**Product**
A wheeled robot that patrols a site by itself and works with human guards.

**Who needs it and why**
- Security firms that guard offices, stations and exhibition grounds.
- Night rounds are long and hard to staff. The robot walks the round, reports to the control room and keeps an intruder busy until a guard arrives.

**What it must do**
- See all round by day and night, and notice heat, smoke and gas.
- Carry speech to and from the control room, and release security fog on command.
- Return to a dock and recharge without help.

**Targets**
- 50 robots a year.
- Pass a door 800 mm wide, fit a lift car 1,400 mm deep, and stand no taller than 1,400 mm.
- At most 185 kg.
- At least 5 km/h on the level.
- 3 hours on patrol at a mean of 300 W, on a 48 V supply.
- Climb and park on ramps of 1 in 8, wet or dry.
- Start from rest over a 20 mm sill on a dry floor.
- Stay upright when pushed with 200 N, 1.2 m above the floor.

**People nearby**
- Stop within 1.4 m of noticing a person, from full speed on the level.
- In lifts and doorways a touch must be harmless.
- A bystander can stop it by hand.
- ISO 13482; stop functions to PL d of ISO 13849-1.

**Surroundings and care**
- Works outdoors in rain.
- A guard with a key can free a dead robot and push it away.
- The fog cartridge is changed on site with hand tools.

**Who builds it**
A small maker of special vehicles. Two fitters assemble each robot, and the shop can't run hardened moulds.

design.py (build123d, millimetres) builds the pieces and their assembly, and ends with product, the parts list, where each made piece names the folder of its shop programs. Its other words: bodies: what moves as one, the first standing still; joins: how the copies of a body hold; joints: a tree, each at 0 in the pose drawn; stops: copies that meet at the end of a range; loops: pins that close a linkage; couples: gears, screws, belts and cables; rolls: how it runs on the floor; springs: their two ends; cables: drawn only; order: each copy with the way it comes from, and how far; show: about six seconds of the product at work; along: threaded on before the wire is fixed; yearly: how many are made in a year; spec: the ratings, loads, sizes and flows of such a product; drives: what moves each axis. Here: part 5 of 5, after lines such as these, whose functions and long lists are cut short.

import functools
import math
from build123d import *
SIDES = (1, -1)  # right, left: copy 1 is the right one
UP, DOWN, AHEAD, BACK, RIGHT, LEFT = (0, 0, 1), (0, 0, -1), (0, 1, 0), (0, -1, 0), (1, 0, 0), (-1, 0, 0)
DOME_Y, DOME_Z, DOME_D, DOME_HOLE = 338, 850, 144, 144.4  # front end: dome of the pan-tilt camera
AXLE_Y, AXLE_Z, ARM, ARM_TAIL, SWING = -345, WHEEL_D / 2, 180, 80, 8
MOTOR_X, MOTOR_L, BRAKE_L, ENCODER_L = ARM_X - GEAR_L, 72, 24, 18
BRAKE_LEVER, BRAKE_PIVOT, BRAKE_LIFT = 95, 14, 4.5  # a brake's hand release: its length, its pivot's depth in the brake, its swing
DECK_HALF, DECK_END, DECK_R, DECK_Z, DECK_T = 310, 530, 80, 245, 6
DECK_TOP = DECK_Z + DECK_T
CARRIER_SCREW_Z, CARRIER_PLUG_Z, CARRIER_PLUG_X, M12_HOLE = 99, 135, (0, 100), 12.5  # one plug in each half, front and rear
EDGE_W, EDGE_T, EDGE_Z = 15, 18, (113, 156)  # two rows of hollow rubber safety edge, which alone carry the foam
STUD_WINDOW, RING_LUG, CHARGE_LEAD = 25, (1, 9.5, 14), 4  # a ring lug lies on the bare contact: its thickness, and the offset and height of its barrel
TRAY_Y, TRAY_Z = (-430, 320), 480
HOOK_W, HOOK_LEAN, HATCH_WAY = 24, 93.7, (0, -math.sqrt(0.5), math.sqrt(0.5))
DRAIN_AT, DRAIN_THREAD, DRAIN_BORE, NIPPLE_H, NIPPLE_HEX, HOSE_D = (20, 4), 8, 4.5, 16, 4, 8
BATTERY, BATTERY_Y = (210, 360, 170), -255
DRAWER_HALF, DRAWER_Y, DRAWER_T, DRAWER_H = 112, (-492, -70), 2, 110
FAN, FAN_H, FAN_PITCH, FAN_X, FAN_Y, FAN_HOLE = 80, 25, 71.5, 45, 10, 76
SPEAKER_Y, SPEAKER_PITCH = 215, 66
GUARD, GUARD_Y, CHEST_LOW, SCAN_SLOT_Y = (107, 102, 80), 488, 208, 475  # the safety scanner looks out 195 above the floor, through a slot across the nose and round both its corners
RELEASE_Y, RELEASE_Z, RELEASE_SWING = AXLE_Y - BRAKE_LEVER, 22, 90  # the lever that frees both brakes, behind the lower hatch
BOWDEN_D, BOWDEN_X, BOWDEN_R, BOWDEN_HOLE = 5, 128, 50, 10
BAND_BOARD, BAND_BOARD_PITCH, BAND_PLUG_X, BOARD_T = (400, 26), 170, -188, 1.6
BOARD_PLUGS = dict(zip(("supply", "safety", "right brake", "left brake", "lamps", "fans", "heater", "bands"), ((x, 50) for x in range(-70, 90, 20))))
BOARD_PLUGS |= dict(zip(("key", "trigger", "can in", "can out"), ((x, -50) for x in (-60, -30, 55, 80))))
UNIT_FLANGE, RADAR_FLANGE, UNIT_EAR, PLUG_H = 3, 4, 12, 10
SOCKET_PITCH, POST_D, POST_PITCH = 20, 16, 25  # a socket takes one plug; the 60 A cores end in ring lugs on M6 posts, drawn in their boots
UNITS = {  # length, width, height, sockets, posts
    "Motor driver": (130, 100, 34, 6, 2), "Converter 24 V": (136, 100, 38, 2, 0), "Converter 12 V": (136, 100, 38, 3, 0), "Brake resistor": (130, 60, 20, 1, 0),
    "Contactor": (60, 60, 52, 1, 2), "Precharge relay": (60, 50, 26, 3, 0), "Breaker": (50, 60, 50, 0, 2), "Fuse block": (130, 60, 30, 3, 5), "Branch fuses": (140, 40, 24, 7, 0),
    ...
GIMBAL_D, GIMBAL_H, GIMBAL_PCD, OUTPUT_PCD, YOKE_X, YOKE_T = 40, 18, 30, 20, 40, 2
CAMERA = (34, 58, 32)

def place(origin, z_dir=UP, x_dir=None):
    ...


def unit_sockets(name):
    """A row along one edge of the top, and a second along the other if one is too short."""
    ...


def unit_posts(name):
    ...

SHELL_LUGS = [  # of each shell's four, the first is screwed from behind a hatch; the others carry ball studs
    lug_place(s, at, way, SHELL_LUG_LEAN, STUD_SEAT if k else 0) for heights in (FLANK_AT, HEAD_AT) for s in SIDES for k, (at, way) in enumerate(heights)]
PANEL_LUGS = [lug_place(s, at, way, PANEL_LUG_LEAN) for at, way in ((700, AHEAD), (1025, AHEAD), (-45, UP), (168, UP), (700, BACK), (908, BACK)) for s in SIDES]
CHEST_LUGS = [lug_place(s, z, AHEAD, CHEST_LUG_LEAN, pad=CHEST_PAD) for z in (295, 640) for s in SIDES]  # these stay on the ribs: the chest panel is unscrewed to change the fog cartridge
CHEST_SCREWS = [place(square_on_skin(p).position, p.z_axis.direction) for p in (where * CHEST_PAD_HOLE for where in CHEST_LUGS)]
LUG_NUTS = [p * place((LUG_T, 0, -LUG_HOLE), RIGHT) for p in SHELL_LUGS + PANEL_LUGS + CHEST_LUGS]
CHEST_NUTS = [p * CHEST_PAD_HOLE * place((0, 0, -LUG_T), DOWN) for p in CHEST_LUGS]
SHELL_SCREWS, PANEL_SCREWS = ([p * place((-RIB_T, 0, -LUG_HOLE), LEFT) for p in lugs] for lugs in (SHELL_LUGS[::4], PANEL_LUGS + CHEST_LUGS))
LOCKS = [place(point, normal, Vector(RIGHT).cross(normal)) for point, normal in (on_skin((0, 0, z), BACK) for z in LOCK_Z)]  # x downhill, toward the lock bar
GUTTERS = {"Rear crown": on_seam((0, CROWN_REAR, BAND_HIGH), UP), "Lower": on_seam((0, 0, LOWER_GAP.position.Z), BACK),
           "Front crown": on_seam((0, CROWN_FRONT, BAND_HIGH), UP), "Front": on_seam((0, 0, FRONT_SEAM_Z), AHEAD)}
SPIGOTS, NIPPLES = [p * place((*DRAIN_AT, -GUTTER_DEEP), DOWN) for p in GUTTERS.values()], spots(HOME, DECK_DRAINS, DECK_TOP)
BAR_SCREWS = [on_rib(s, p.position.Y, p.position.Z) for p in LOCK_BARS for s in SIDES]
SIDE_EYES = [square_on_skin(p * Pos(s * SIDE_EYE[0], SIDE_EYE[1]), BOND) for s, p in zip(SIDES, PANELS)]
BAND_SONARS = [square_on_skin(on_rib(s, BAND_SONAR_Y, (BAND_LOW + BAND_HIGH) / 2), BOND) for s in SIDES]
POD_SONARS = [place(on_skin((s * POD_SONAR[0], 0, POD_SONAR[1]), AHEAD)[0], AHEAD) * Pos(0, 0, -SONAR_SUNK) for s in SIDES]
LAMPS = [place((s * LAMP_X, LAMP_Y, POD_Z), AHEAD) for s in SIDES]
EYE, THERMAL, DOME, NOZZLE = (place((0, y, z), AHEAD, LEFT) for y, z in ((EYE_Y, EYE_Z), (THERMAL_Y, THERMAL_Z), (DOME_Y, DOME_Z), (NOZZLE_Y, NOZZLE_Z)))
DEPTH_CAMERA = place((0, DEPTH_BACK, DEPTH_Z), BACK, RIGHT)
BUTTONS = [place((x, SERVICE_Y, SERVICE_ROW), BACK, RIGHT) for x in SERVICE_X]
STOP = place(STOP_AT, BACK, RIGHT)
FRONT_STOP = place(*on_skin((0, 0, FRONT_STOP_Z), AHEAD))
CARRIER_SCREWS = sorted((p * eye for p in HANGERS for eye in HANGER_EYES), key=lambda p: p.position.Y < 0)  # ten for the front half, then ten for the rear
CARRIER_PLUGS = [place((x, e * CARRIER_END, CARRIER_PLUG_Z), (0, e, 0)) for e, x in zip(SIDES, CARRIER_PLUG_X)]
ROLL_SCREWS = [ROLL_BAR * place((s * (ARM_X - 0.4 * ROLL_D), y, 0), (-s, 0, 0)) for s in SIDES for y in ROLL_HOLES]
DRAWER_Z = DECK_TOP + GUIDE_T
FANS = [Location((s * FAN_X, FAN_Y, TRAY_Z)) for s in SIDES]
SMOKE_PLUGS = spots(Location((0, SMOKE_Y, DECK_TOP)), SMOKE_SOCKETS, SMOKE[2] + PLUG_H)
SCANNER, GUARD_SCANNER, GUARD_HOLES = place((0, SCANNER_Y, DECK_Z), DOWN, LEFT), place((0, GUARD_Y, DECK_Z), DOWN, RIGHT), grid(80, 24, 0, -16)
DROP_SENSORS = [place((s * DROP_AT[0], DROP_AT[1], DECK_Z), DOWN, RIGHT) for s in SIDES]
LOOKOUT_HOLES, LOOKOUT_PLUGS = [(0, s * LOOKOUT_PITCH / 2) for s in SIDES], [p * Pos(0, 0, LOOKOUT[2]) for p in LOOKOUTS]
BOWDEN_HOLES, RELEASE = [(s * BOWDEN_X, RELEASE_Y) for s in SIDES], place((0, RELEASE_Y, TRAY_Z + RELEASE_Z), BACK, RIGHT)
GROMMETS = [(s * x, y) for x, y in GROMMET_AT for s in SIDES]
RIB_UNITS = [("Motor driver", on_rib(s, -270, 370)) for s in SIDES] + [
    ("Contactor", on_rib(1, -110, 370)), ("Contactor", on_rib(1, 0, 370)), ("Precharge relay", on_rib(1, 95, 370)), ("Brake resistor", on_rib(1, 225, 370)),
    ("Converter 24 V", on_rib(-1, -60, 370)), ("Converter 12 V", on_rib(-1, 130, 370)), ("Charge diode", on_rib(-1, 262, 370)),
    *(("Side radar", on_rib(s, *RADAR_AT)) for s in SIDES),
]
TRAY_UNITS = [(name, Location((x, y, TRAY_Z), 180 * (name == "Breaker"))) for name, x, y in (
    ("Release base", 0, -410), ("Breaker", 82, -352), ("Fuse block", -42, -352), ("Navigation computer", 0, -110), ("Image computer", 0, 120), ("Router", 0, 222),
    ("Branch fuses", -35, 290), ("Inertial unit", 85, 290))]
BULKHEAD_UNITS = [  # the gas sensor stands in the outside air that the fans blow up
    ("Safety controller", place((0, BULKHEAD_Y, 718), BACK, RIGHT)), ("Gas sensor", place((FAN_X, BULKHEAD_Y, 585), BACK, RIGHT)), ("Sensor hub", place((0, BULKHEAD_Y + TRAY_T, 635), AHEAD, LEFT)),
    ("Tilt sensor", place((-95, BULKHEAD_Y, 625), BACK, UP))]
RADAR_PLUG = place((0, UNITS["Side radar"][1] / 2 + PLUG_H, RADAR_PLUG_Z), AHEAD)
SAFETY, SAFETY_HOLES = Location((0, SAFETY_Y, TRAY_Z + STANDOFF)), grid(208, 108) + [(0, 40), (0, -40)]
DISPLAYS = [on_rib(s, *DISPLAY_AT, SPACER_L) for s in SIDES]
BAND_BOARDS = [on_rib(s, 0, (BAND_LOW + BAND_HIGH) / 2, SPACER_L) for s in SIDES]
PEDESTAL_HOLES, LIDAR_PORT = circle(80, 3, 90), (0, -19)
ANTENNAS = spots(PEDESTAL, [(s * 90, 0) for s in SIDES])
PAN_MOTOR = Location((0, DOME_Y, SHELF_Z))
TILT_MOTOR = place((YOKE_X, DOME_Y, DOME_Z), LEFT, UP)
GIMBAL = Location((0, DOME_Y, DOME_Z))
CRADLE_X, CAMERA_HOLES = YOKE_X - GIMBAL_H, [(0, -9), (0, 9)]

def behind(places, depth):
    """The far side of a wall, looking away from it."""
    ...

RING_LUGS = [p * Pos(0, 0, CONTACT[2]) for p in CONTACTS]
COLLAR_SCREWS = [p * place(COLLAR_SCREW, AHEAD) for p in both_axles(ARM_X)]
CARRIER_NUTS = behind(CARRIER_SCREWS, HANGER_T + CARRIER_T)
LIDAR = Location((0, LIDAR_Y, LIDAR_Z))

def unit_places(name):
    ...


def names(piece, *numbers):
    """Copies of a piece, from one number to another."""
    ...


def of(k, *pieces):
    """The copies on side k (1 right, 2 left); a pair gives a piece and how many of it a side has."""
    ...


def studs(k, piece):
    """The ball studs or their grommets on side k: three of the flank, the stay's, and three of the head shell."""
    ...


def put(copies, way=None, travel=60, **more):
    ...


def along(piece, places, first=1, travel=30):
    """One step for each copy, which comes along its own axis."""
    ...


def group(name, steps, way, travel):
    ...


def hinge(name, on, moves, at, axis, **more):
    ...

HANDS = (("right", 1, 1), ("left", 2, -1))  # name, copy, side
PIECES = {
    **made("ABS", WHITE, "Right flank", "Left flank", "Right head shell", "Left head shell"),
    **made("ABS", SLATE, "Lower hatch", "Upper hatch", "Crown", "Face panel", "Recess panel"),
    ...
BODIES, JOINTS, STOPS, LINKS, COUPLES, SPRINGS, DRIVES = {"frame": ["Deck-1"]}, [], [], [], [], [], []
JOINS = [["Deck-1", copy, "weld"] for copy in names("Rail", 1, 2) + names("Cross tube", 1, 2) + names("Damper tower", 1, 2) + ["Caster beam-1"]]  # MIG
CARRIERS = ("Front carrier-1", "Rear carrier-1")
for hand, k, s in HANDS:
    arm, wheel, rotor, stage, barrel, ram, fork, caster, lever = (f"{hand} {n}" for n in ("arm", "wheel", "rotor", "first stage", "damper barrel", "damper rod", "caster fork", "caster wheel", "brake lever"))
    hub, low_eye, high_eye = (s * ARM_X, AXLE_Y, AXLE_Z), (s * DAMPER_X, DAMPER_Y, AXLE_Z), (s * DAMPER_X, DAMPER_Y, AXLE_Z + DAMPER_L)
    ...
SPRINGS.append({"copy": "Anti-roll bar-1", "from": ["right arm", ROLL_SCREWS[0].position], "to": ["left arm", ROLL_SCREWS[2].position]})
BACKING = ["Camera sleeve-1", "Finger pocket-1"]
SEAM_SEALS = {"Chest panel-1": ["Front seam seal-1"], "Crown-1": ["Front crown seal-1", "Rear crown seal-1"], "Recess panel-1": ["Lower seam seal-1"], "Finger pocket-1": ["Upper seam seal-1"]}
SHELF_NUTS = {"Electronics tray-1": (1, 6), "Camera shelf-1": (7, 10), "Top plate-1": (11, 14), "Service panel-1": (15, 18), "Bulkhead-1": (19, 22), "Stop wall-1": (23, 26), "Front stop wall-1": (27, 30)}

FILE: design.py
JOINS += [
    ["Front carrier-1", "Nose bow-1", "weld"],  # stitched
    *([f"{seam} gutter-1", copy, "glue"] for seam, panel in zip(GUTTERS, ("Crown-1", "Recess panel-1", "Crown-1", "Face panel-1")) for copy in (panel, f"{seam} lap seal-1")),
    *([f"{seam} gutter-1", f"Drain spigot-{n}", "glue"] for n, seam in enumerate(GUTTERS, 1)),
    *([shelf_copy, copy, "press"] for shelf_copy, span in SHELF_NUTS.items() for copy in names("Shelf nut", *span)),
    *(["Electronics tray-1", copy, "press"] for copy in names("Standoff", 1, 6)), *(["Deck-1", copy, "snap"] for copy in names("Grommet", 1, len(GROMMETS))),
    *([*pair, "press"] for pair in zip(names("Shell lug", 1, 16) + names("Panel lug", 1, 12) + 2 * names("Chest lug", 1, 4), names("Lug nut", 1, 32) + names("Chest nut", 1, 4))),
    *([f"Deck bracket-{n}", f"Bracket nut-{n}", "press"] for n in range(1, 5)),
    *([panel, copy, "glue"] for n, panel in enumerate(("Face panel-1", "Crown-1", "Recess panel-1"), 1) for copy in of(n, ("Panel lug", 4))),
    *(["Face panel-1", copy, "glue"] for copy in ("Dome seat-1", "Camera seat-1")), ["Chest panel-1", "Nozzle seat-1", "glue"],
    *(["Recess panel-1", copy, "glue"] for copy in BACKING), *([panel, copy, "glue"] for panel, seals in SEAM_SEALS.items() for copy in seals),
    *([hatch, copy, "glue"] for k, hatch in enumerate(("Lower hatch-1", "Upper hatch-1"), 1) for copy in of(k, ("Hatch buffer", 2))),
    ["Pedestal-1", "Cable cowl-1", "glue"], ["Lidar window-1", "Lidar cap-1", "glue"], ["Upper hatch-1", "Hatch tongue-1", "glue"],
    ["Lower hatch-1", "Inset frame-1", "glue"], ["Inset frame-1", "Black inset-1", "glue"],
]
BODIES |= {
    "yoke": ["Gimbal motor output-1", "Camera yoke-1", "Gimbal motor case-2", *names("Yoke screw", 1, 6)],
    "camera": ["Gimbal motor output-2", "Camera cradle-1", "Zoom camera-1", *names("Cradle screw", 1, 5)],
    "lidar rotor": ["Lidar rotor-1"],
    "release lever": ["Release lever-1"],
    "lower hatch": ["Lower hatch-1", "Black inset-1", "Inset frame-1", *names("Hatch hook", 1, 2), *of(1, "Lock housing", "Lock nut", ("Hatch buffer", 2))],
    "upper hatch": ["Upper hatch-1", "Hatch tongue-1", *of(2, "Lock housing", "Lock nut", ("Hatch buffer", 2))],
}
JOINTS += [
    hinge("pan", "frame", "yoke", GIMBAL.position, UP, range=[-180, 180]), hinge("tilt", "yoke", "camera", GIMBAL.position, RIGHT, range=[-50, 80]),
    hinge("scan", "frame", "lidar rotor", LIDAR.position, UP),
    hinge("brake release", "frame", "release lever", RELEASE.position, BACK, range=[0, RELEASE_SWING], holds_by=["Release base-1", "Release lever-1"]),
]
DRIVES += [
    *({"joint": joint, "by": of(k, "Gimbal motor case", "Gimbal motor output"), "rated": 0.1, "peak": 0.25, "speed": 120} for k, joint in enumerate(("pan", "tilt"), 1)),
    {"joint": "scan", "by": ["Lidar base-1", "Lidar rotor-1"], "rated": 0.01, "peak": 0.03, "speed": 7200},
]

for k, (name, way) in enumerate((("lower", HATCH_WAY), ("upper", BACK)), 1):
    BODIES[f"{name} lock"] = of(k, "Lock plug", "Lock cam", "Cam screw")
    JOINTS += [
        {"name": f"{name} hatch", "type": "slide", "on": "frame", "moves": f"{name} hatch", "at": LOCKS[k - 1].position, "axis": way, "range": [0, 250], "comes_out": True,
         "after": {f"{name} lock": 90}, "holds_by": "hand"},  # once unlocked, it is lifted off
        hinge(f"{name} lock", f"{name} hatch", f"{name} lock", LOCKS[k - 1].position, LOCKS[k - 1].z_axis.direction, range=[0, 90], holds_by=of(k, "Lock housing", "Lock plug")),
    ]


def drive_module(hand, k, s):
    """Steps that build one side's arm with hub, gearbox, motor, wheel and damper, and hang it in the frame."""
    out, inward = (s, 0, 0), (-s, 0, 0)
    rings = list(zip(of(k, ("Bearing outer ring", 2)), of(k, ("Bearing inner ring", 2))))
    hub = [put(of(k, "Hub housing")), put(list(rings[0]), out), put(of(k, "Outer spacer"), out), put(of(k, "Inner spacer"), out), put(list(rings[1]), out),
           put(of(k, "Retaining ring"), out), put(of(k, "Shaft seal"), out), put(of(k, "Hub shaft"), out, 120), put(of(k, "Shaft nut"), inward), put(of(k, "Key"), AHEAD, 20)]
    damper = [put(of(k, "Damper barrel", "Damper rod", "Bump stop")), put(of(k, "Spring"), DOWN, 190), put(of(k, "Spring seat"), DOWN)]
    steps = [
        put(of(k, "Arm plate")), put(of(k, "Pivot tube"), inward), put(of(k, "Damper stud"), inward), put(f"Pivot bush-{2 * k - 1}", out), put(f"Pivot bush-{2 * k}", inward),
        *group(f"{hand} hub", hub, out, 80), put(of(k, "Gearbox case", "Gearbox output", "Gearbox first stage", "Gearbox sun"), inward), put(of(k, ("Hub screw", 4)), out),
        put(of(k, "Motor stator", "Motor rotor", "Brake", "Brake lever", "Brake disc", "Encoder", "Code disc"), inward),
        *(put(of(2 * k - n, ("Motor screw", 2)), path=[[-30 * s, 0, 0], [0, 0, 100 * s * way]]) for n, way in ((1, 1), (0, -1))), *along("Collar screw", COLLAR_SCREWS[k - 1:k], k, 60),
        *group(f"{hand} tyre", [put(of(k, "Rim")), put(of(k, "Tyre", "Tyre band"), inward, 80)], out, 80), put(of(k, ("Wheel screw", 6)), out),
        *group(f"{hand} damper", damper, inward, 40), put(f"E-clip-{k}", BACK, 25),
    ]
    return [*group(f"{hand} drive", steps, DOWN, 300), put(of(k, "Pivot pin"), out, 150), put(of(k, "Pivot nut"), inward, 25),
            put(of(k, ("Damper spacer", 2)), UP), put(of(k, "Damper pin"), out, 80), put(f"E-clip-{k + 2}", DOWN, 25)]


def lug_steps(piece, places, first, nuts=0):
    """Four lugs, each with its clinch nut pressed in before it is bonded on."""
    return [step for n in range(first, first + 4) for step in group(
        f"{piece.lower()} {n}", [put(f"{piece}-{n}"), *along("Lug nut", [LUG_NUTS[nuts + n - 1]], nuts + n)], -places[n - 1].z_axis.direction, 40)]


def flank_steps(hand, k, s):
    """The flank is pressed onto its grommets, then screwed from under the deck and through the lower hatch's opening."""
    out, inward, title = (s, 0, 0), (-s, 0, 0), hand.title()
    steps = [
        put(f"{title} flank-1"), put(f"{title} light band-1", UP), put(f"{title} band tape-1", inward, 120), put(f"{title} tail lens-1", BACK),
        put(f"Band seal-{k}", UP, 20), *along("Sonar", BAND_SONARS[k - 1:k], k),
        put(f"{title} lamp pod-1", AHEAD, 100), put(f"Headlamp-{k}", AHEAD), put(f"Sonar-{k + 2}", AHEAD), *lug_steps("Shell lug", SHELL_LUGS, 4 * k - 3),
        *(step for n in (2 * k - 1, 2 * k) for step in group(f"bracket {n}", [put(f"Deck bracket-{n}"), put(f"Bracket nut-{n}", UP)], inward, 60)),
        *group(f"{hand} stay", [put(f"Shoulder stay-{k}"), put(f"Bracket nut-{k + 4}", out, 20)], inward, 60), put(studs(k, "Ball stud")[:4], inward, 20),
    ]
    return [*group(f"{hand} flank", steps, out, 260), put(of(k, ("Bracket screw", 2)), DOWN, 30), put(f"Shell screw-{k}", inward, 20)]


def head_steps(hand, k, s):
    """The head shell is pressed onto its grommets, then screwed through the upper hatch's opening."""
    out, inward, title = (s, 0, 0), (-s, 0, 0), hand.title()
    steps = [put(f"{title} head shell-1"), put(f"{title} head panel-1", out), put(f"{title} panel tape-1", inward, 120), *along("Side camera", SIDE_EYES[k - 1:k], k),
             *lug_steps("Shell lug", SHELL_LUGS, 4 * k + 5), put(studs(k, "Ball stud")[4:], inward, 20)]
    return [*group(f"{hand} head", steps, out, 150), put(f"Shell screw-{k + 2}", inward, 20)]


def panel_steps(n, name, fittings, way):
    """A spine panel is screwed from outside the ribs, before the white shells cover them."""
    first = 4 * n - 3
    steps = [put(f"{name}-1"), *lug_steps("Panel lug", PANEL_LUGS, first, len(SHELL_LUGS)), *fittings]
    return [*group(name.lower(), steps, way, 200), *along("Panel screw", PANEL_SCREWS[first - 1:first + 3], first, 20)]


def gutter_steps(seam, way=None):
    out, n = GUTTERS[seam].z_axis.direction, list(GUTTERS).index(seam) + 1
    return group(f"{seam.lower()} gutter", [put(f"{seam} gutter-1"), put(f"{seam} lap seal-1", out, 20), put(f"Drain spigot-{n}", -out, 20)], way or -out, 40)


def bumper_steps(k, name, out):
    """A half of the bumper is built on the bench, slid on level under the skirt, and screwed to its hangers from inside."""
    first, inward = 10 * k - 9, -Vector(out)
    steps = [put(CARRIERS[k - 1]), *[put("Nose bow-1", UP)] * (k == 1), *along("Carrier nut", CARRIER_NUTS[first - 1:first + 9], first), put(f"Bumper plug-{k}", out, 30), put(f"Plug nut-{k}", inward, 30),
             put(of(k, ("End strip", 2)), out, 560), put(f"Bumper-{k}", UP, 120)]
    return [*group(f"{name} bumper", steps, out, 600), *along("Carrier screw", CARRIER_SCREWS[first - 1:first + 9], first, 15)]


def chest_lug_steps(n):
    nut = len(SHELL_LUGS + PANEL_LUGS) + n
    steps = [put(f"Chest lug-{n}"), *along("Lug nut", [LUG_NUTS[nut - 1]], nut), *along("Chest nut", [CHEST_NUTS[n - 1]], n)]
    return [*group(f"chest lug {n}", steps, CHEST_LUGS[n - 1].z_axis.direction, 40), *along("Panel screw", [PANEL_SCREWS[len(PANEL_LUGS) + n - 1]], len(PANEL_LUGS) + n, 20)]


def shelf_steps(copy, fittings, way):
    first, last = SHELF_NUTS[copy]
    half = (last - first + 1) // 2
    nuts = [put(names("Shelf nut", first, first + half - 1), LEFT, 20), put(names("Shelf nut", first + half, last), RIGHT, 20)]
    return [*group(copy[:-2].lower(), [put(copy), *nuts, *fittings], way, 700), put(names("Shelf screw", first, first + half - 1), RIGHT, 20), put(names("Shelf screw", first + half, last), LEFT, 20)]


def lock_steps(k):
    out = LOCKS[k - 1].z_axis.direction
    return [put(of(k, "Lock housing", "Lock plug"), out, 40), put(of(k, "Lock nut"), -out, 40), put(of(k, "Lock cam"), -out, 20), put(of(k, "Cam screw"), -out, 20),
            put(of(k, ("Hatch buffer", 2)), -out, 20)]


def contact_steps(k):
    return [put(of(k, "Charge contact")), put(of(k, "Contact stud"), DOWN, 20), *(put(of(k, piece), UP, 20) for piece in ("Ring lug", "Stud washer", "Stud nut"))]


def unit_steps(listed, first):
    steps, seen = [], {}
    for n, (name, where) in enumerate(listed, first):
        seen[name] = seen.get(name, 0) + 1
        unit = [f"{name}-{seen[name]}"] + ["Release lever-1"] * (name == "Release base")
        steps += [put(unit, where.z_axis.direction, 80), put(of(n, ("Unit screw", 4)), where.z_axis.direction, 20)]
    return steps


ORDER = [
    put("Deck-1"), put(names("Rail", 1, 2), UP), put(names("Damper tower", 1, 2), UP), put(names("Cross tube", 1, 2) + ["Caster beam-1"], DOWN),
    put(names("Pivot fork", 1, 2), DOWN), put(names("Grommet", 1, len(GROMMETS)) + names("Bowden grommet", 1, 2) + names("Hose nipple", 1, 4), UP, 20),
    *(step for hand in HANDS for step in drive_module(*hand)),
    put(["Scanner-1", "Safety scanner-1"] + names("Drop sensor", 1, 2), DOWN, 180), put(names("Sensor screw", 1, 10), UP, 20),
    put(names("Hanger", 1, 10), DOWN), put(names("Hanger screw", 1, 20), DOWN, 20), *bumper_steps(1, "front", AHEAD), *bumper_steps(2, "rear", BACK),
    put("Anti-roll bar-1", DOWN, 120), *along("Anti-roll washer", ROLL_SCREWS), *along("Anti-roll screw", ROLL_SCREWS),
    *(put(of(k, "Caster plate", "Caster fork", "Caster wheel"), DOWN, 150) for k in (1, 2)), put(names("Caster washer", 1, 8), DOWN, 10), put(names("Caster screw", 1, 8), DOWN, 25),
    put(["Air riser-1", "Speaker-1", "Smoke unit-1"], UP), put(names("Riser screw", 1, 4) + names("Speaker screw", 1, 4) + names("Smoke screw", 1, 4), UP, 40),
    put("Duct O-ring-1", AHEAD, 20), put("Smoke duct-1", AHEAD),
    put(names("Drawer guide", 1, 2), UP), put(names("Guide screw", 1, 6), UP, 20),
    put(["Right rib-1", "Left rib-1"], UP, 300), put(names("Foot screw", 1, 12), UP, 30),
    *group("belly pan", [put("Charge block-1"), *(step for k in (1, 2) for step in group(f"contact {k}", contact_steps(k), DOWN, 60)), put(names("Contact screw", 1, 4), DOWN),
                         put(names("Contact nut", 1, 4), UP), put(names("Potting", 1, 2), in_place="poured"), put("Belly pan-1", UP), put(names("Block screw", 1, 4), UP, 20)], DOWN, 200),
    put(names("Pan screw", 1, 8), DOWN, 20),
    *unit_steps(RIB_UNITS, 1), put(names("Fender", 1, 2), UP, 120), put(names("Fender screw", 1, 4), UP, 20),
    *(step for _, k, s in HANDS for step in (
        put(of(k, ("Display spacer", 4)) + names("Display spacer", 3 * k + 6, 3 * k + 8), (s, 0, 0)), put(of(k, "Display", "Band board"), (s, 0, 0)),
        put(of(k, ("Display screw", 4)), (-s, 0, 0)), put(of(k, ("Band screw", 3)), (s, 0, 0)))),
    *shelf_steps("Electronics tray-1", [put(names("Standoff", 1, 6), DOWN, 20), put("Safety board-1", UP), put(names("Board screw", 1, 6), UP, 20),
                                        put(names("Fan", 1, 2), UP), put(names("Fan screw", 1, 8), UP, 40), *unit_steps(TRAY_UNITS, len(RIB_UNITS) + 1)], BACK),
    *shelf_steps("Bulkhead-1", unit_steps(BULKHEAD_UNITS, len(RIB_UNITS + TRAY_UNITS) + 1), UP), *shelf_steps("Stop wall-1", [], BACK), *shelf_steps("Front stop wall-1", [], AHEAD),
    *(step for _, k, s in HANDS for step in (
        put(names("Display spacer", 4 * k + 11, 4 * k + 14), (-s, 0, 0), 30), put(of(k, ("Step sensor", 2)), (-s, 0, 0), 30), put(of(k, ("Step sensor screw", 4)), (s, 0, 0)))),
    *shelf_steps("Top plate-1", [put(names("Antenna", 1, 2), UP), put(names("Antenna nut", 1, 2), DOWN, 20)], UP),
    *shelf_steps("Service panel-1", [put(["Key switch-1", "Reset button-1", "Service socket-1"], BACK), put(names("Button nut", 1, 3), AHEAD)], BACK),
    *shelf_steps("Camera shelf-1", [
        put(["Gimbal motor case-1", "Gimbal motor output-1"], UP), put(names("Pan motor screw", 1, 3), DOWN, 20), put("Camera yoke-1", UP), put(names("Yoke screw", 1, 3), UP, 20),
        *group("camera", [put(["Gimbal motor case-2", "Gimbal motor output-2"]), put("Camera cradle-1", LEFT), put(names("Cradle screw", 1, 3), LEFT, 20),
                          put("Zoom camera-1", UP), put(names("Cradle screw", 4, 5), DOWN, 20)], LEFT, 80), put(names("Yoke screw", 4, 6), RIGHT, 20)], AHEAD),
    *group("filter", [put("Filter holder-1"), put(names("Filter post", 1, 2) + names("Standoff", 7, 8), DOWN, 20), put("Filter-1", UP)], BACK, 520), put(names("Filter screw", 1, 2), UP, 20),
    *(step for n, lock in enumerate(LOCKS, 1) for step in (put(f"Lock bar-{n}", lock.z_axis.direction), *along("Bar screw", BAR_SCREWS[2 * n - 2:2 * n], 2 * n - 1))),
    *(put(studs(k, "Stud grommet") + [f"Rib seal-{k}"], (s, 0, 0), 20) for _, k, s in HANDS),
    *panel_steps(2, "Crown", [put("Front crown seal-1", AHEAD, 20), put("Rear crown seal-1", BACK, 20), *gutter_steps("Front crown", DOWN), *gutter_steps("Rear crown")], UP), put("Crown gasket-1", UP),
    *group("lidar", [put("Pedestal-1"), put("Cable cowl-1", UP), put(names("Lidar dowel", 1, 2), UP, 30), put("Lidar O-ring-1", UP, 20),
                     put(["Lidar base-1", "Lidar window-1", "Lidar rotor-1"], UP), put("Lidar screw-1", DOWN), put("Lidar cap-1", UP)], UP, 80),
    put(names("Pedestal screw", 1, 3), DOWN, 50),
    *panel_steps(1, "Face panel", [put(["Dome seat-1", "Camera seat-1"], BACK), put(["Dome-1", "Front camera-1", "Thermal camera-1"], BACK, 130), put(names("Flange screw", 1, 8), BACK, 20),
                                   *along("Stop button", [FRONT_STOP], 2, 60), put("Button nut-5", -FRONT_STOP.z_axis.direction, 40),
                                   *gutter_steps("Front")], AHEAD),
    *(step for n in range(1, 5) for step in chest_lug_steps(n)),
    *panel_steps(3, "Recess panel", [put(BACKING, AHEAD, 80), put("Upper seam seal-1", BACK, 20), put("Lower seam seal-1", LOCKS[0].x_axis.direction, 20), *gutter_steps("Lower"),
                                     put("Depth camera-1", BACK, 120), put(names("Depth camera screw", 1, 2), AHEAD, 40)], BACK), put("Stop button-1", BACK, 120), put("Button nut-4", AHEAD, 40),
    *group("battery", [put("Battery drawer-1"), put("Battery-1", UP, 200), put(names("Battery screw", 1, 4), DOWN, 20)], BACK, 560), put(names("Drawer screw", 1, 2), UP, 25),
    *(step for hand in HANDS for step in flank_steps(*hand)), *(step for hand in HANDS for step in head_steps(*hand)),
    # What is taken off in service goes on last: chest panel and hatches
    *group("chest panel", [put("Chest panel-1"), put("Nozzle seat-1", BACK), put("Nozzle-1", AHEAD), put(names("Nozzle screw", 1, 3) + ["Duct O-ring-2"], BACK, 20),
                           put("Front seam seal-1", UP, 20)], AHEAD, 200), *along("Chest washer", CHEST_SCREWS), *along("Chest screw", CHEST_SCREWS),
    # Each hatch goes on with its lock open and is then locked; the steps bring it in as drawn, locked
    *group("lower hatch", [put("Lower hatch-1"), put("Inset frame-1", AHEAD), put("Black inset-1", BACK), put(names("Hatch hook", 1, 2), AHEAD), *lock_steps(1)], HATCH_WAY, 150),
    *group("upper hatch", [put("Upper hatch-1"), put("Hatch tongue-1", AHEAD), *lock_steps(2)], BACK, 120),
]


def socket(name, k, copy=1):
    """The mouth of a unit's socket."""
    return unit_places(name)[copy - 1] * Pos(*unit_sockets(name)[k], UNITS[name][2] + PLUG_H)


def post(name, k, copy=1, second=False):
    """Where a core leaves a post's boot: at its top, or at its side if it is the second lug on that post."""
    where = unit_places(name)[copy - 1] * Pos(*unit_posts(name)[k], UNITS[name][2] + PLUG_H)
    return where * place((0, -POST_D / 2, -PLUG_H / 2), BACK) if second else where


def plug(name, aside=0):
    return SAFETY * Pos(BOARD_PLUGS[name][0] + 3.5 * aside, BOARD_PLUGS[name][1], BOARD_T)


def rear_of(where, depth):
    return behind([where], depth)[0]


def on_motor(s, out, ahead):
    return place((s * out, AXLE_Y + ahead, AXLE_Z), AHEAD)


def battery_plug(s, pole=0):
    """The power plug (1), an SB50 with its poles 16 apart, or the data plug (-1)."""
    return place((s * 40 + 8 * pole, BATTERY_Y - BATTERY[1] / 2 - 12, DRAWER_Z + DRAWER_T + 141), BACK)


def cable(d, colour, start, end, *corners, first="frame", rest="frame"):
    """A lead from one terminal to another. It leaves both square and bends round its corners; all but its first point lie on the body named rest."""
    square = lambda where, corner: where.position + where.z_axis.direction * (Vector(corner) - where.position).dot(where.z_axis.direction)
    points = [start.position, square(start, corners[0]), *map(Vector, corners[1:-1]), square(end, corners[-1]), end.position]
    through = [(points[0], start.z_axis.direction)]
    for a, b, c in zip(points, points[1:], points[2:]):
        into, out = (b - a).normalized(), (c - b).normalized()
        reach = BEND * d * math.tan(math.radians(into.get_angle(out)) / 2)
        through += [(b - into * reach, into), (b + out * reach, out)]
    through.append((points[-1], -end.z_axis.direction))
    return {"d": d, "finish": f"{colour} rubber", "through": [[rest if k else first, [round(v, 2) for v in p], [round(v, 4) for v in way]] for k, (p, way) in enumerate(through)]}


def bowden(hand, s):
    """From a brake's lever through its adjuster and up to the release lever's drum; the sheath slides in the deck's grommet as the arm swings."""
    out, inward, brake, top = (s, 0, 0), (-s, 0, 0), MOTOR_X - MOTOR_L, TRAY_Z + RELEASE_Z
    points = [(f"{hand} brake lever", brake - BRAKE_PIVOT + 2.5, AXLE_Z, out), (f"{hand} arm", BOWDEN_X - BOWDEN_R, AXLE_Z, out), ("frame", BOWDEN_X, DECK_Z - 10, UP),
              ("frame", BOWDEN_X, top - BOWDEN_R, UP), ("frame", BOWDEN_X - BOWDEN_R, top, inward), ("release lever", 8, top, inward)]
    return {"d": BOWDEN_D, "finish": "black plastic", "through": [[body, [s * x, RELEASE_Y, z], way] for body, x, z, way in points]}


BEND = 3.3  # radius of a lead's bends, in diameters
NAV, IMAGE, DRIVER, FUSES, LOW, HIGH = "Navigation computer", "Image computer", "Motor driver", "Fuse block", "Converter 12 V", "Converter 24 V"
SAFE, HUB, BRANCH, PRECHARGE = "Safety controller", "Sensor hub", "Branch fuses", "Precharge relay"

# 48 V, 60 A peak, in single cores of 10 mm2 (6 mm2 where it serves one driver): battery > breaker > fuse block. Fuse 60 A > contactor 1 > contactor 2 > both drivers (15 A, 30 A peak each) > motors,
#   and back by the fuse block's minus bar. The precharge relay bridges contactor 2 with 47 ohm (1.1 A) before it closes. The right driver feeds the brake resistor.
#   Fuse 15 A < ideal diode < charge contacts, which are dead off the dock. Fuses 10 A: the two converters.
# 24 V, 10 A: converter > safety board. Fuse 3 A: safety controller with scanner, radars, tilt sensor, contactor coils and brakes, 1.9 A. Fuse 2 A: headlamps 0.5 A, fans 0.2 A, light bands 0.2 A.
#   Fuse 4 A: the fog generator's heater, 2.5 A, which stays hot on patrol; a lead of its own fires it.
# 12 V, 20 A: converter > branch fuses > both computers (7.5 A each) and the router (3 A), which feed their own sensors, the gimbal, the speaker and the lidar. 5 V, 12 A: branch fuses > displays (5 A each).
# Protective stop, which clears itself: while the scanner's or a radar's two outputs are off, the safety controller opens both drivers' quick-stop input, and watches the ramp and the standstill
#   by both wheel speeds (safe stop 2). Contactors and brakes stay powered, and the patrol goes on 2 s after the field is free.
# Emergency stop, which latches: both contacts of either stop button, the four bumper strips (two to each half's plug), the release lever's switch, or a wheel speed over its limit or ramp.
#   Any of them drops both contactors, both drivers' safe torque off and the brakes' supply. It resets only if both mirror contacts are shut: by the button, or, after a bumper's trip,
#   from the control room, over safe Ethernet and with the cameras in view.
#   The key switch and the board can withhold its run permit, but can't override it. Each encoder, with the Hall sensors, goes to its driver.
# Leads are tied to ribs and tray every 150 mm and at each plug, have a service loop where they go to a shell or the bumper, and pass the ribs in edge trim; none of this is drawn
# CAN: battery > navigation computer > safety board > right driver > left driver.
CABLES = [
    cable(7, "red", battery_plug(1, 1), post("Breaker", 0), (50, -480, 400), (145, -480, 400), (145, -480, 570), (145, -330, 570), (95, -330, 570)),
    cable(7, "black", battery_plug(1, -1), post(FUSES, 2), (30, -485, 400), (-115, -485, 400), (-115, -485, 575), (-115, -370, 575), (-40, -370, 575)),
    cable(7, "red", post("Breaker", 1), post(FUSES, 4), (70, -330, 570), (70, -280, 570), (10, -280, 570), (10, -370, 570)),
    cable(7, "red", post(FUSES, 3), post("Contactor", 0), (-15, -370, 580), (145, -370, 580), (145, -185, 580), (145, -185, 350), (230, -185, 350), (230, -120, 350)),
    cable(7, "red", post("Contactor", 1), post("Contactor", 0, 2), (230, -95, 350), (230, -10, 350)),
    cable(7, "red", post("Contactor", 1, 2), post(DRIVER, 1), (270, 15, 350), (270, 15, 400), (220, 15, 400), (220, 15, 330), (220, -255, 330)),
    cable(5.5, "red", post(DRIVER, 1, second=True), post(DRIVER, 1, 2), (175, -255, 295), (175, -340, 295), (175, -340, 555), (-150, -340, 555), (-150, -340, 330), (-205, -340, 330), (-205, -280, 330)),
    cable(5.5, "black", post(FUSES, 1), post(DRIVER, 0), (-65, -370, 560), (-110, -370, 560), (-110, -370, 600), (155, -370, 600), (155, -370, 330), (205, -370, 330), (205, -280, 330)),
    cable(5.5, "black", post(FUSES, 0), post(DRIVER, 0, 2), (-90, -370, 550), (-150, -370, 550), (-150, -370, 330), (-215, -370, 330), (-215, -255, 330)),
    cable(3, "red", post("Contactor", 0, 2, second=True), socket(PRECHARGE, 1), (195, -10, 320), (195, 95, 320), (195, 95, 385)),
    cable(3, "red", post("Contactor", 1, 2, second=True), socket(PRECHARGE, 0), (195, 15, 325), (195, 75, 325), (195, 75, 385)),
    cable(8, "orange", on_motor(1, MOTOR_X - 38, 50), socket(DRIVER, 4), (90, -115, 150), (180, -115, 150), (180, -115, 270), (180, -240, 270), (180, -240, 340), (235, -240, 340), (235, -240, 410), first="right arm"),  # right motor, 3 x 1.5 mm2
    cable(5, "grey", on_motor(1, MOTOR_X - MOTOR_L - BRAKE_L - 10, 42), socket(DRIVER, 3), (20, -105, 150), (175, -105, 150), (175, -105, 305), (210, -105, 305), (210, -225, 305), (210, -225, 350), (210, -260, 350), (210, -260, 410), first="right arm"),  # right encoder
    cable(4, "red", on_motor(1, MOTOR_X - MOTOR_L - 12, 46), plug("right brake"), (45, -110, 150), (45, -110, 230), (170, -110, 230), (170, -110, 265), (170, -175, 265), (170, -175, 550), (-30, -175, 550), (-30, -205, 550), first="right arm"),
    cable(8, "orange", on_motor(-1, MOTOR_X - 38, 50), socket(DRIVER, 4, 2), (-90, -115, 150), (-185, -115, 150), (-185, -115, 410), (-240, -115, 410), (-240, -300, 410), first="left arm"),  # left motor, 3 x 1.5 mm2
    cable(5, "grey", on_motor(-1, MOTOR_X - MOTOR_L - BRAKE_L - 10, 42), socket(DRIVER, 3, 2), (-20, -105, 150), (-185, -105, 150), (-185, -105, 410), (-185, -140, 410), (-230, -140, 410), (-230, -280, 410), first="left arm"),  # left encoder
    cable(4, "red", on_motor(-1, MOTOR_X - MOTOR_L - 12, 46), plug("left brake"), (-45, -120, 150), (-45, -120, 230), (-180, -120, 230), (-180, -120, 560), (-180, -205, 560), (-10, -205, 560), first="left arm"),
    cable(7, "orange", socket(DRIVER, 5), socket("Brake resistor", 0), (230, -220, 410), (230, -220, 325), (230, 225, 325), (230, 225, 390)),  # 2 x 1.5 mm2, as are the other leads of 7 that end in plugs
    cable(7, "orange", socket(FUSES, 0), socket(HIGH, 1), (-60, -330, 550), (-150, -330, 550), (-150, -70, 550), (-215, -70, 550), (-215, -70, 410)),
    cable(7, "orange", socket(FUSES, 1), socket(LOW, 2), (-40, -330, 565), (-155, -330, 565), (-155, -330, 460), (-155, 110, 460), (-215, 110, 460), (-215, 110, 410)),
    cable(CHARGE_LEAD, "red", RING_LUGS[0] * Pos(RING_LUG[1], 0, RING_LUG[2]), socket("Charge diode", 0), (50, -70, 230), (50, -100, 230), (-180, -100, 230), (-180, -100, 305), (-210, -100, 305), (-210, 280, 305), (-210, 280, 390)),  # charge contacts, 2.5 mm2
    cable(CHARGE_LEAD, "black", RING_LUGS[1] * Pos(RING_LUG[1], 0, RING_LUG[2]), socket("Charge diode", 1), (-30, -70, 220), (-30, -110, 220), (-172, -110, 220), (-172, -110, 312), (-172, -40, 312), (-220, -40, 312), (-220, 260, 312), (-220, 260, 390)),
    cable(7, "orange", socket("Charge diode", 2), socket(FUSES, 2), (-205, 240, 390), (-205, 45, 390), (-145, 45, 390), (-145, 45, 575), (-145, -330, 575), (-20, -330, 575)),
    cable(7, "red", socket(HIGH, 0), plug("supply"), (-215, -50, 410), (-215, -50, 550), (-120, -50, 550), (-120, -205, 550), (-70, -205, 550)),
    cable(8, "yellow", socket(LOW, 1), socket(BRANCH, 0), (-215, 130, 410), (-215, 130, 555), (-145, 130, 555), (-145, 275, 555), (-95, 300, 555)),  # 12 V, 2 x 2.5 mm2
    cable(7, "yellow", socket(LOW, 0), socket(BRANCH, 4), (-215, 150, 410), (-215, 285, 410), (-160, 285, 410), (-160, 285, 570), (-160, 235, 570), (-15, 235, 570), (-15, 300, 570)),  # 5 V
    cable(6, "yellow", socket(BRANCH, 1), socket(NAV, 0), (-75, 300, 555), (-75, 255, 555), (-125, 255, 555), (-125, -50, 555), (-125, -50, 600), (-80, -50, 600)),
    cable(6, "yellow", socket(BRANCH, 2), socket(IMAGE, 0), (-55, 300, 585), (-135, 300, 585), (-135, 170, 585), (-90, 170, 585)),
    cable(4, "yellow", socket(BRANCH, 3), socket("Router", 1), (-35, 300, 580), (-5, 300, 580), (-5, 245, 580), (-60, 245, 580)),
    cable(5, "yellow", socket(BRANCH, 6), DISPLAYS[0] * place((-55, 0, 8), DOWN), (25, 300, 545), (125, 300, 545), (125, -35, 545), (125, -35, 960)),
    cable(5, "yellow", socket(BRANCH, 5), DISPLAYS[1] * place((-55, 0, 8), DOWN), (5, 300, 665), (-145, 300, 665), (-145, 75, 665), (-145, 75, 960)),
    cable(5, "red", plug("heater"), SMOKE_PLUGS[0], (50, -205, 535), (115, -205, 535), (115, 370, 535), (50, 370, 535)),
    cable(3, "red", plug("trigger"), SMOKE_PLUGS[1], (-30, -305, 530), (-30, -280, 530), (-125, -280, 530), (-125, 370, 530), (-50, 370, 530)),
    cable(3, "red", plug("lamps", 1), rear_of(LAMPS[0], 25), (15, -205, 560), (15, -175, 560), (145, -175, 560), (145, 450, 560), (205, 450, 560)),
    cable(3, "red", plug("lamps", -1), rear_of(LAMPS[1], 25), (5, -205, 535), (5, -230, 535), (-105, -230, 535), (-105, 440, 535), (-105, 440, 560), (-205, 440, 560)),
    cable(3, "red", plug("fans", 1), FANS[0] * place((FAN / 2, 0, FAN_H / 2), RIGHT), (35, -205, 540), (120, -205, 540), (120, 10, 540), (120, 10, 495)),
    cable(3, "red", plug("fans", -1), FANS[1] * place((-FAN / 2, 0, FAN_H / 2), LEFT), (25, -205, 545), (25, -170, 545), (-110, -170, 545), (-110, -170, 495), (-110, 10, 495)),
    cable(3, "red", plug("bands", 1), BAND_BOARDS[0] * Pos(BAND_PLUG_X, 0, BOARD_T), (75, -205, 530), (125, -205, 530), (125, -230, 530), (125, -230, 685), (125, -190, 685), (195, -190, 685), (195, -190, 780)),
    cable(3, "red", plug("bands", -1), BAND_BOARDS[1] * Pos(BAND_PLUG_X, 0, BOARD_T), (65, -205, 530), (65, -230, 530), (-120, -230, 530), (-120, 55, 530), (-120, 55, 675), (-120, 190, 675), (-195, 190, 675), (-195, 190, 780)),
    cable(3, "red", plug("key"), rear_of(BUTTONS[0], 36), (-60, -305, 555), (-125, -305, 555), (-125, -125, 555), (-125, -125, 1020), (-70, -125, 1020)),
    cable(6, "red", plug("safety"), socket(SAFE, 11), (-50, -205, 550), (-50, -160, 550), (-95, -160, 550), (-95, -160, 680), (-40, -160, 680)),  # supply, run permit and the brakes' supply
    cable(5, "red", socket(SAFE, 6), rear_of(STOP, 36), (40, -85, 760), (100, -85, 760), (100, -85, 850), (65, -85, 850)),
    cable(5, "red", socket(SAFE, 8), rear_of(FRONT_STOP, 36), (80, -70, 760), (92, -70, 830), (92, 240, 830), (92, 240, 972), (0, 242, 972)),  # front stop button
    cable(3, "red", socket(SAFE, 4), rear_of(BUTTONS[1], 36), (0, -125, 760), (0, -125, 1020)),  # reset button
    cable(4, "red", socket(SAFE, 12), socket("Release base", 0), (-20, -195, 680), (-50, -195, 680), (-50, -195, 570), (0, -195, 570), (0, -400, 570)),
    cable(4, "red", socket(SAFE, 7), unit_places("Side radar")[0] * RADAR_PLUG, (60, -60, 760), (95, -60, 720), (95, -60, 668), (170, -60, 668), (170, 215, 668), (153, 215, 600)),  # supply and safe outputs
    cable(4, "red", socket(SAFE, 1), unit_places("Side radar")[1] * RADAR_PLUG, (-60, -60, 760), (-105, -60, 720), (-105, -60, 668), (-170, -60, 668), (-170, 215, 668), (-153, 215, 600)),
    cable(4, "red", socket(SAFE, 9), socket("Tilt sensor", 0), (-80, -62, 680), (-95, -62, 625)),
    cable(5, "blue", socket(SAFE, 17), socket("Router", 6), (80, -63, 680), (80, -63, 635), (165, -63, 635), (165, 110, 635), (40, 110, 635), (40, 245, 635)),  # state of the stops, and the control room's reset
    cable(4, "red", socket(SAFE, 2), rear_of(CARRIER_PLUGS[0], 20), (-40, -70, 760), (-40, -70, 685), (-140, -70, 685), (-140, 330, 685), (-140, 330, 268), (-140, 510, 268), (-195, 510, 268), (-195, 510, 230),
          (-195, 465, 230), (-70, 465, 230), (-70, 428, 230), (0, 428, 230), (0, 428, 135)),  # both front strips; it comes down behind the safety scanner
    cable(4, "red", socket(SAFE, 5), rear_of(CARRIER_PLUGS[1], 20), (20, -90, 760), (125, -90, 760), (125, -90, 522), (125, -488, 522), (125, -488, 315), (195, -488, 315), (195, -500, 285), (195, -500, 135), (100, -500, 135)),  # both rear strips
    cable(5, "red", socket(SAFE, 3), GUARD_SCANNER * place((-GUARD[0] / 2, 3, 25), LEFT), (-20, -80, 760), (-115, -80, 760), (-115, -20, 760), (-115, -20, 500), (-115, 500, 500), (-115, 500, 260), (-200, 500, 260), (-200, 500, 220), (-200, 535, 220), (-145, 535, 220), (-145, 485, 220)),  # supply, safe outputs and choice of field
    cable(4, "red", socket(SAFE, 15), socket("Contactor", 0), (40, -75, 680), (150, -75, 680), (150, -75, 390), (220, -75, 390), (220, -110, 390)),  # coil and mirror contact
    cable(4, "red", socket(SAFE, 14), socket("Contactor", 0, 2), (20, -80, 680), (155, -80, 680), (155, 0, 680), (155, 0, 420), (220, 0, 420), (220, 0, 390)),
    cable(3, "red", socket(SAFE, 13), socket(PRECHARGE, 2), (0, -85, 680), (140, -85, 680), (140, -85, 410), (140, 115, 410), (190, 115, 410), (190, 115, 385)),
    cable(5, "red", socket(SAFE, 16), socket(DRIVER, 2), (60, -70, 680), (155, -70, 680), (155, -70, 445), (155, -280, 445), (205, -280, 445), (205, -280, 410)),  # safe torque off and wheel speed
    cable(5, "red", socket(SAFE, 10), socket(DRIVER, 2, 2), (-60, -150, 680), (-165, -150, 680), (-165, -150, 410), (-220, -150, 410), (-220, -260, 410)),
    cable(3, "grey", battery_plug(-1), socket(NAV, 1), (-40, -475, 400), (-115, -475, 400), (-115, -475, 535), (-115, -25, 535), (-115, -25, 570), (-60, -25, 570), (-60, -50, 570)),  # CAN
    cable(3, "grey", socket(NAV, 6), plug("can in"), (40, -50, 600), (120, -50, 600), (120, -50, 555), (120, -305, 555), (55, -305, 555)),
    cable(3, "grey", plug("can out"), socket(DRIVER, 0), (80, -305, 550), (150, -305, 550), (150, -345, 550), (150, -345, 410), (200, -345, 410), (200, -320, 410)),
    cable(3, "grey", socket(DRIVER, 1), socket(DRIVER, 0, 2), (200, -300, 410), (200, -300, 490), (140, -300, 490), (140, -190, 490), (-200, -190, 490), (-200, -190, 410), (-200, -220, 410)),
    cable(5, "blue", socket(NAV, 8), socket("Router", 8), (80, -50, 585), (115, -50, 585), (115, -50, 550), (115, 245, 550), (80, 245, 550)),  # Ethernet
    cable(5, "blue", socket(IMAGE, 9), socket("Router", 7), (90, 170, 575), (60, 245, 575)),

    cable(5, "blue", socket("Router", 5), rear_of(BUTTONS[2], 36), (20, 245, 675), (115, 245, 675), (115, 245, 775), (115, -120, 775), (115, -120, 1020), (70, -120, 1020)),  # service socket
    cable(6, "blue", socket("Router", 4), LIDAR * place((*LIDAR_PORT, 0), DOWN), (0, 245, 675), (0, 200, 675), (0, 200, 1080), (0, 60, 1080)),  # lidar: data and 12 V
    cable(5, "blue", socket(NAV, 7), GUARD_SCANNER * place((GUARD[0] / 2, 3, 25), RIGHT), (60, -50, 595), (105, -50, 595), (105, 5, 595), (105, 5, 520), (145, 5, 520), (145, 500, 520), (145, 500, 265), (195, 500, 265), (195, 500, 220), (195, 535, 220), (145, 535, 220), (145, 485, 220)),
    cable(3, "black", socket("Router", 3), rear_of(ANTENNAS[0], 14), (-20, 245, 560), (-20, 175, 560), (120, 175, 560), (120, 175, 1090), (120, 80, 1090), (90, 80, 1090)),
    cable(3, "black", socket("Router", 2), rear_of(ANTENNAS[1], 14), (-40, 245, 555), (-40, 175, 555), (-115, 175, 555), (-115, 175, 1090), (-115, 80, 1090), (-90, 80, 1090)),
    cable(4, "black", socket(NAV, 2), SCANNER * place((25, 15, 20), RIGHT), (-40, -50, 585), (-40, -80, 585), (-210, -80, 585), (-210, -80, 310), (-210, -500, 310), (-210, -500, 225), (-210, -465, 225), (-45, -465, 225), (-45, -495, 225)),
    cable(4, "black", socket(NAV, 3), Location((0, SPEAKER_Y, DECK_TOP + 46)), (-20, -50, 575), (-20, 5, 575), (-110, 5, 575), (-110, 5, 500), (-110, 325, 500), (-110, 325, 445), (-110, 215, 445), (0, 215, 445)),  # speaker
    cable(3, "black", socket(NAV, 5), socket("Inertial unit", 0), (20, -50, 570), (20, -20, 570), (110, -20, 570), (110, -20, 535), (110, 300, 535), (85, 300, 535)),
    cable(4, "black", socket(NAV, 4), socket(HUB, 9), (0, -50, 615), (-145, -50, 615), (-145, 80, 615), (-10, 80, 615)),
    cable(3, "black", socket(HUB, 8), socket("Gas sensor", 0), (10, 65, 615), (10, 65, 555), (10, -40, 555), (10, -40, 595), (45, -40, 595)),
    cable(3, "black", socket(HUB, 6), DROP_SENSORS[0] * place((-22, 0, 10), LEFT), (50, 65, 615), (140, 65, 615), (140, 65, 490), (140, 505, 490), (140, 505, 260), (210, 505, 260), (210, 505, 235), (235, 488, 235)),
    cable(3, "black", socket(HUB, 11), DROP_SENSORS[1] * place((22, 0, 10), RIGHT), (-50, 70, 615), (-120, 70, 615), (-120, 70, 495), (-120, 505, 495), (-120, 505, 260), (-210, 505, 260), (-210, 505, 235), (-235, 488, 235)),
    cable(3, "black", socket(HUB, 0), rear_of(BAND_SONARS[0], 20), (50, 65, 655), (145, 65, 655), (145, 65, 750), (145, -165, 750), (185, -165, 750), (185, -165, 775)),
    cable(3, "black", socket(HUB, 5), rear_of(BAND_SONARS[1], 20), (-50, 65, 655), (-145, 65, 655), (-145, 65, 750), (-145, -165, 750), (-185, -165, 750), (-185, -165, 775)),
    cable(3, "black", socket(HUB, 1), rear_of(POD_SONARS[0], 20), (30, 70, 655), (160, 70, 655), (160, 400, 655), (160, 400, 540)),
    cable(3, "black", socket(HUB, 4), rear_of(POD_SONARS[1], 20), (-30, 70, 655), (-160, 70, 655), (-160, 400, 655), (-160, 400, 540)),
    cable(3, "black", socket(HUB, 2), LOOKOUT_PLUGS[0], (10, 165, 655), (10, 165, 555), (45, 165, 555), (45, 500, 555), (45, 500, 520)),
    cable(3, "black", socket(HUB, 7), LOOKOUT_PLUGS[1], (30, 65, 615), (30, 65, 545), (115, 65, 545), (115, -505, 545), (55, -505, 545), (55, -505, 505)),
    cable(3, "black", socket(HUB, 3), LOOKOUT_PLUGS[2], (-10, 165, 655), (-10, 165, 560), (-45, 165, 560), (-45, 500, 560), (-45, 500, 520)),
    cable(3, "black", socket(HUB, 10), LOOKOUT_PLUGS[3], (-30, 65, 615), (-30, 65, 590), (-120, 65, 590), (-120, 65, 505), (-120, -470, 505), (-55, -470, 505), (-55, -505, 505)),
    cable(4, "black", socket(IMAGE, 3), rear_of(DEPTH_CAMERA, 0), (-30, 170, 690), (-115, 170, 690), (-115, 170, 785), (-115, -220, 785), (0, -220, 785), (0, -220, 910)),
    cable(4, "black", socket(IMAGE, 8), rear_of(SIDE_EYES[0], 18), (70, 170, 680), (150, 170, 680), (150, 140, 680), (150, 140, 820)),
    cable(4, "black", socket(IMAGE, 1), rear_of(SIDE_EYES[1], 18), (-70, 170, 680), (-150, 170, 680), (-150, 140, 680), (-150, 140, 820)),
    cable(4, "black", socket(IMAGE, 6), rear_of(EYE, 30), (30, 170, 685), (30, 210, 685), (0, 210, 685), (0, 210, 1030)),
    cable(4, "black", socket(IMAGE, 4), PAN_MOTOR * place((0, -GIMBAL_D / 2, 5), BACK), (-10, 170, 690), (-10, 205, 690), (-10, 205, 795), (-40, 205, 795), (-40, 295, 795), (0, 295, 795)),  # gimbal, up to the pan motor's slip ring
    cable(3, "black", socket(IMAGE, 5), rear_of(THERMAL, 18), (10, 170, 690), (35, 170, 690), (35, 215, 690), (0, 215, 690), (0, 215, 940)),
    cable(4, "grey", socket(IMAGE, 7), DISPLAYS[0] * place((55, 0, 8), DOWN), (50, 170, 685), (125, 170, 685), (125, 170, 960), (125, 75, 960)),
    cable(4, "grey", socket(IMAGE, 2), DISPLAYS[1] * place((55, 0, 8), DOWN), (-50, 170, 685), (-125, 170, 685), (-125, 170, 960), (-125, -35, 960)),
]
CABLES += [bowden(hand, s) for hand, _, s in HANDS]
CABLES += [  # each strip's tail, to the plug in its carrier
    {"d": 2, "finish": "black rubber", "through": [["frame", [*list((p * Pos(0, 0, 1.5)).position)[:2], height], (0, 0, way)] for height in (z + way * EDGE_W / 2, CARRIER_PLUG_Z - way * 9)]}
    for p in CARRIER_PLUGS for z, way in zip(EDGE_Z, SIDES)]
BARBS = [p * Pos(0, 0, NIPPLE_HEX) for p in SPIGOTS + NIPPLES]
CABLES += [  # drain hoses 6 x 8, which fall all the way from each gutter to its nipple in the deck
    cable(HOSE_D, "white", BARBS[0], BARBS[4], (-20, -95, 1040), (-20, -175, 900), (60, -175, 720), (100, -150, 640), (270, -100, 580), (270, -60, 400)),
    cable(HOSE_D, "white", BARBS[1], BARBS[5], (-20, -335, 615), (-170, -290, 595), (-270, -180, 540), (-270, -60, 400)),
    cable(HOSE_D, "white", BARBS[2], BARBS[6], (20, 190, 1050), (70, 195, 950), (70, 195, 680), (103, 345, 560), (103, 345, 440), (110, 255, 340)),
    cable(HOSE_D, "white", BARBS[3], BARBS[7], (20, 355, 615), (-75, 345, 590), (-75, 345, 490), (-118, 345, 440), (-110, 255, 340)),
]
CABLES += [  # beyond the slip rings: from the pan motor's bore to the tilt motor, and from its bore to the zoom camera
    cable(1.5, "black", PAN_MOTOR * Pos(0, 0, GIMBAL_H), TILT_MOTOR * place((-GIMBAL_D / 2, 0, GIMBAL_H / 2), LEFT), (0, DOME_Y, 813.5), (31, DOME_Y, 813.5), first="yoke", rest="yoke"),
    {"d": 1.5, "finish": "black rubber", "through": [["camera", [x, DOME_Y, DOME_Z], LEFT] for x in (CRADLE_X, CAMERA[0] / 2)]},
]

product = {
    "name": "Security patrol robot",
    "yearly": 50,
    "pieces": PIECES,
    "bodies": BODIES,
    "joins": JOINS,
    "joints": JOINTS,
    "stops": STOPS,
    "loops": LINKS,
    "couples": COUPLES,
    "springs": SPRINGS,
    "drives": DRIVES,
    "rolls": {"along": AHEAD, "wheels": [[f"{hand} {wheel}", f"{piece}-{k}"] for hand, k, _ in HANDS for wheel, piece in (("wheel", "Tyre"), ("caster wheel", "Caster wheel"))]},
    "cables": CABLES,
    "order": ORDER,
    "show": [
        {"light": True, "seconds": 0.5},
        {"move": {"roll": 600, "scan": 1080, "pan": 70}, "seconds": 2},
        {"move": {"pan": -110, "tilt": 40, "scan": 2160, "right arm": 3, "left arm": 3}, "seconds": 1.5},
        {"move": {"pan": 0, "tilt": -30, "scan": 2880, "right arm": 0, "left arm": 0}, "seconds": 1},
        {"move": {"roll": 1100, "tilt": 0, "scan": 3960}, "seconds": 1.5},
    ],
    "spec": {"size": [700, 1200, 1250], "grams": 160000, "volts": 48, "watts": 300, "run_hours": 3},
}
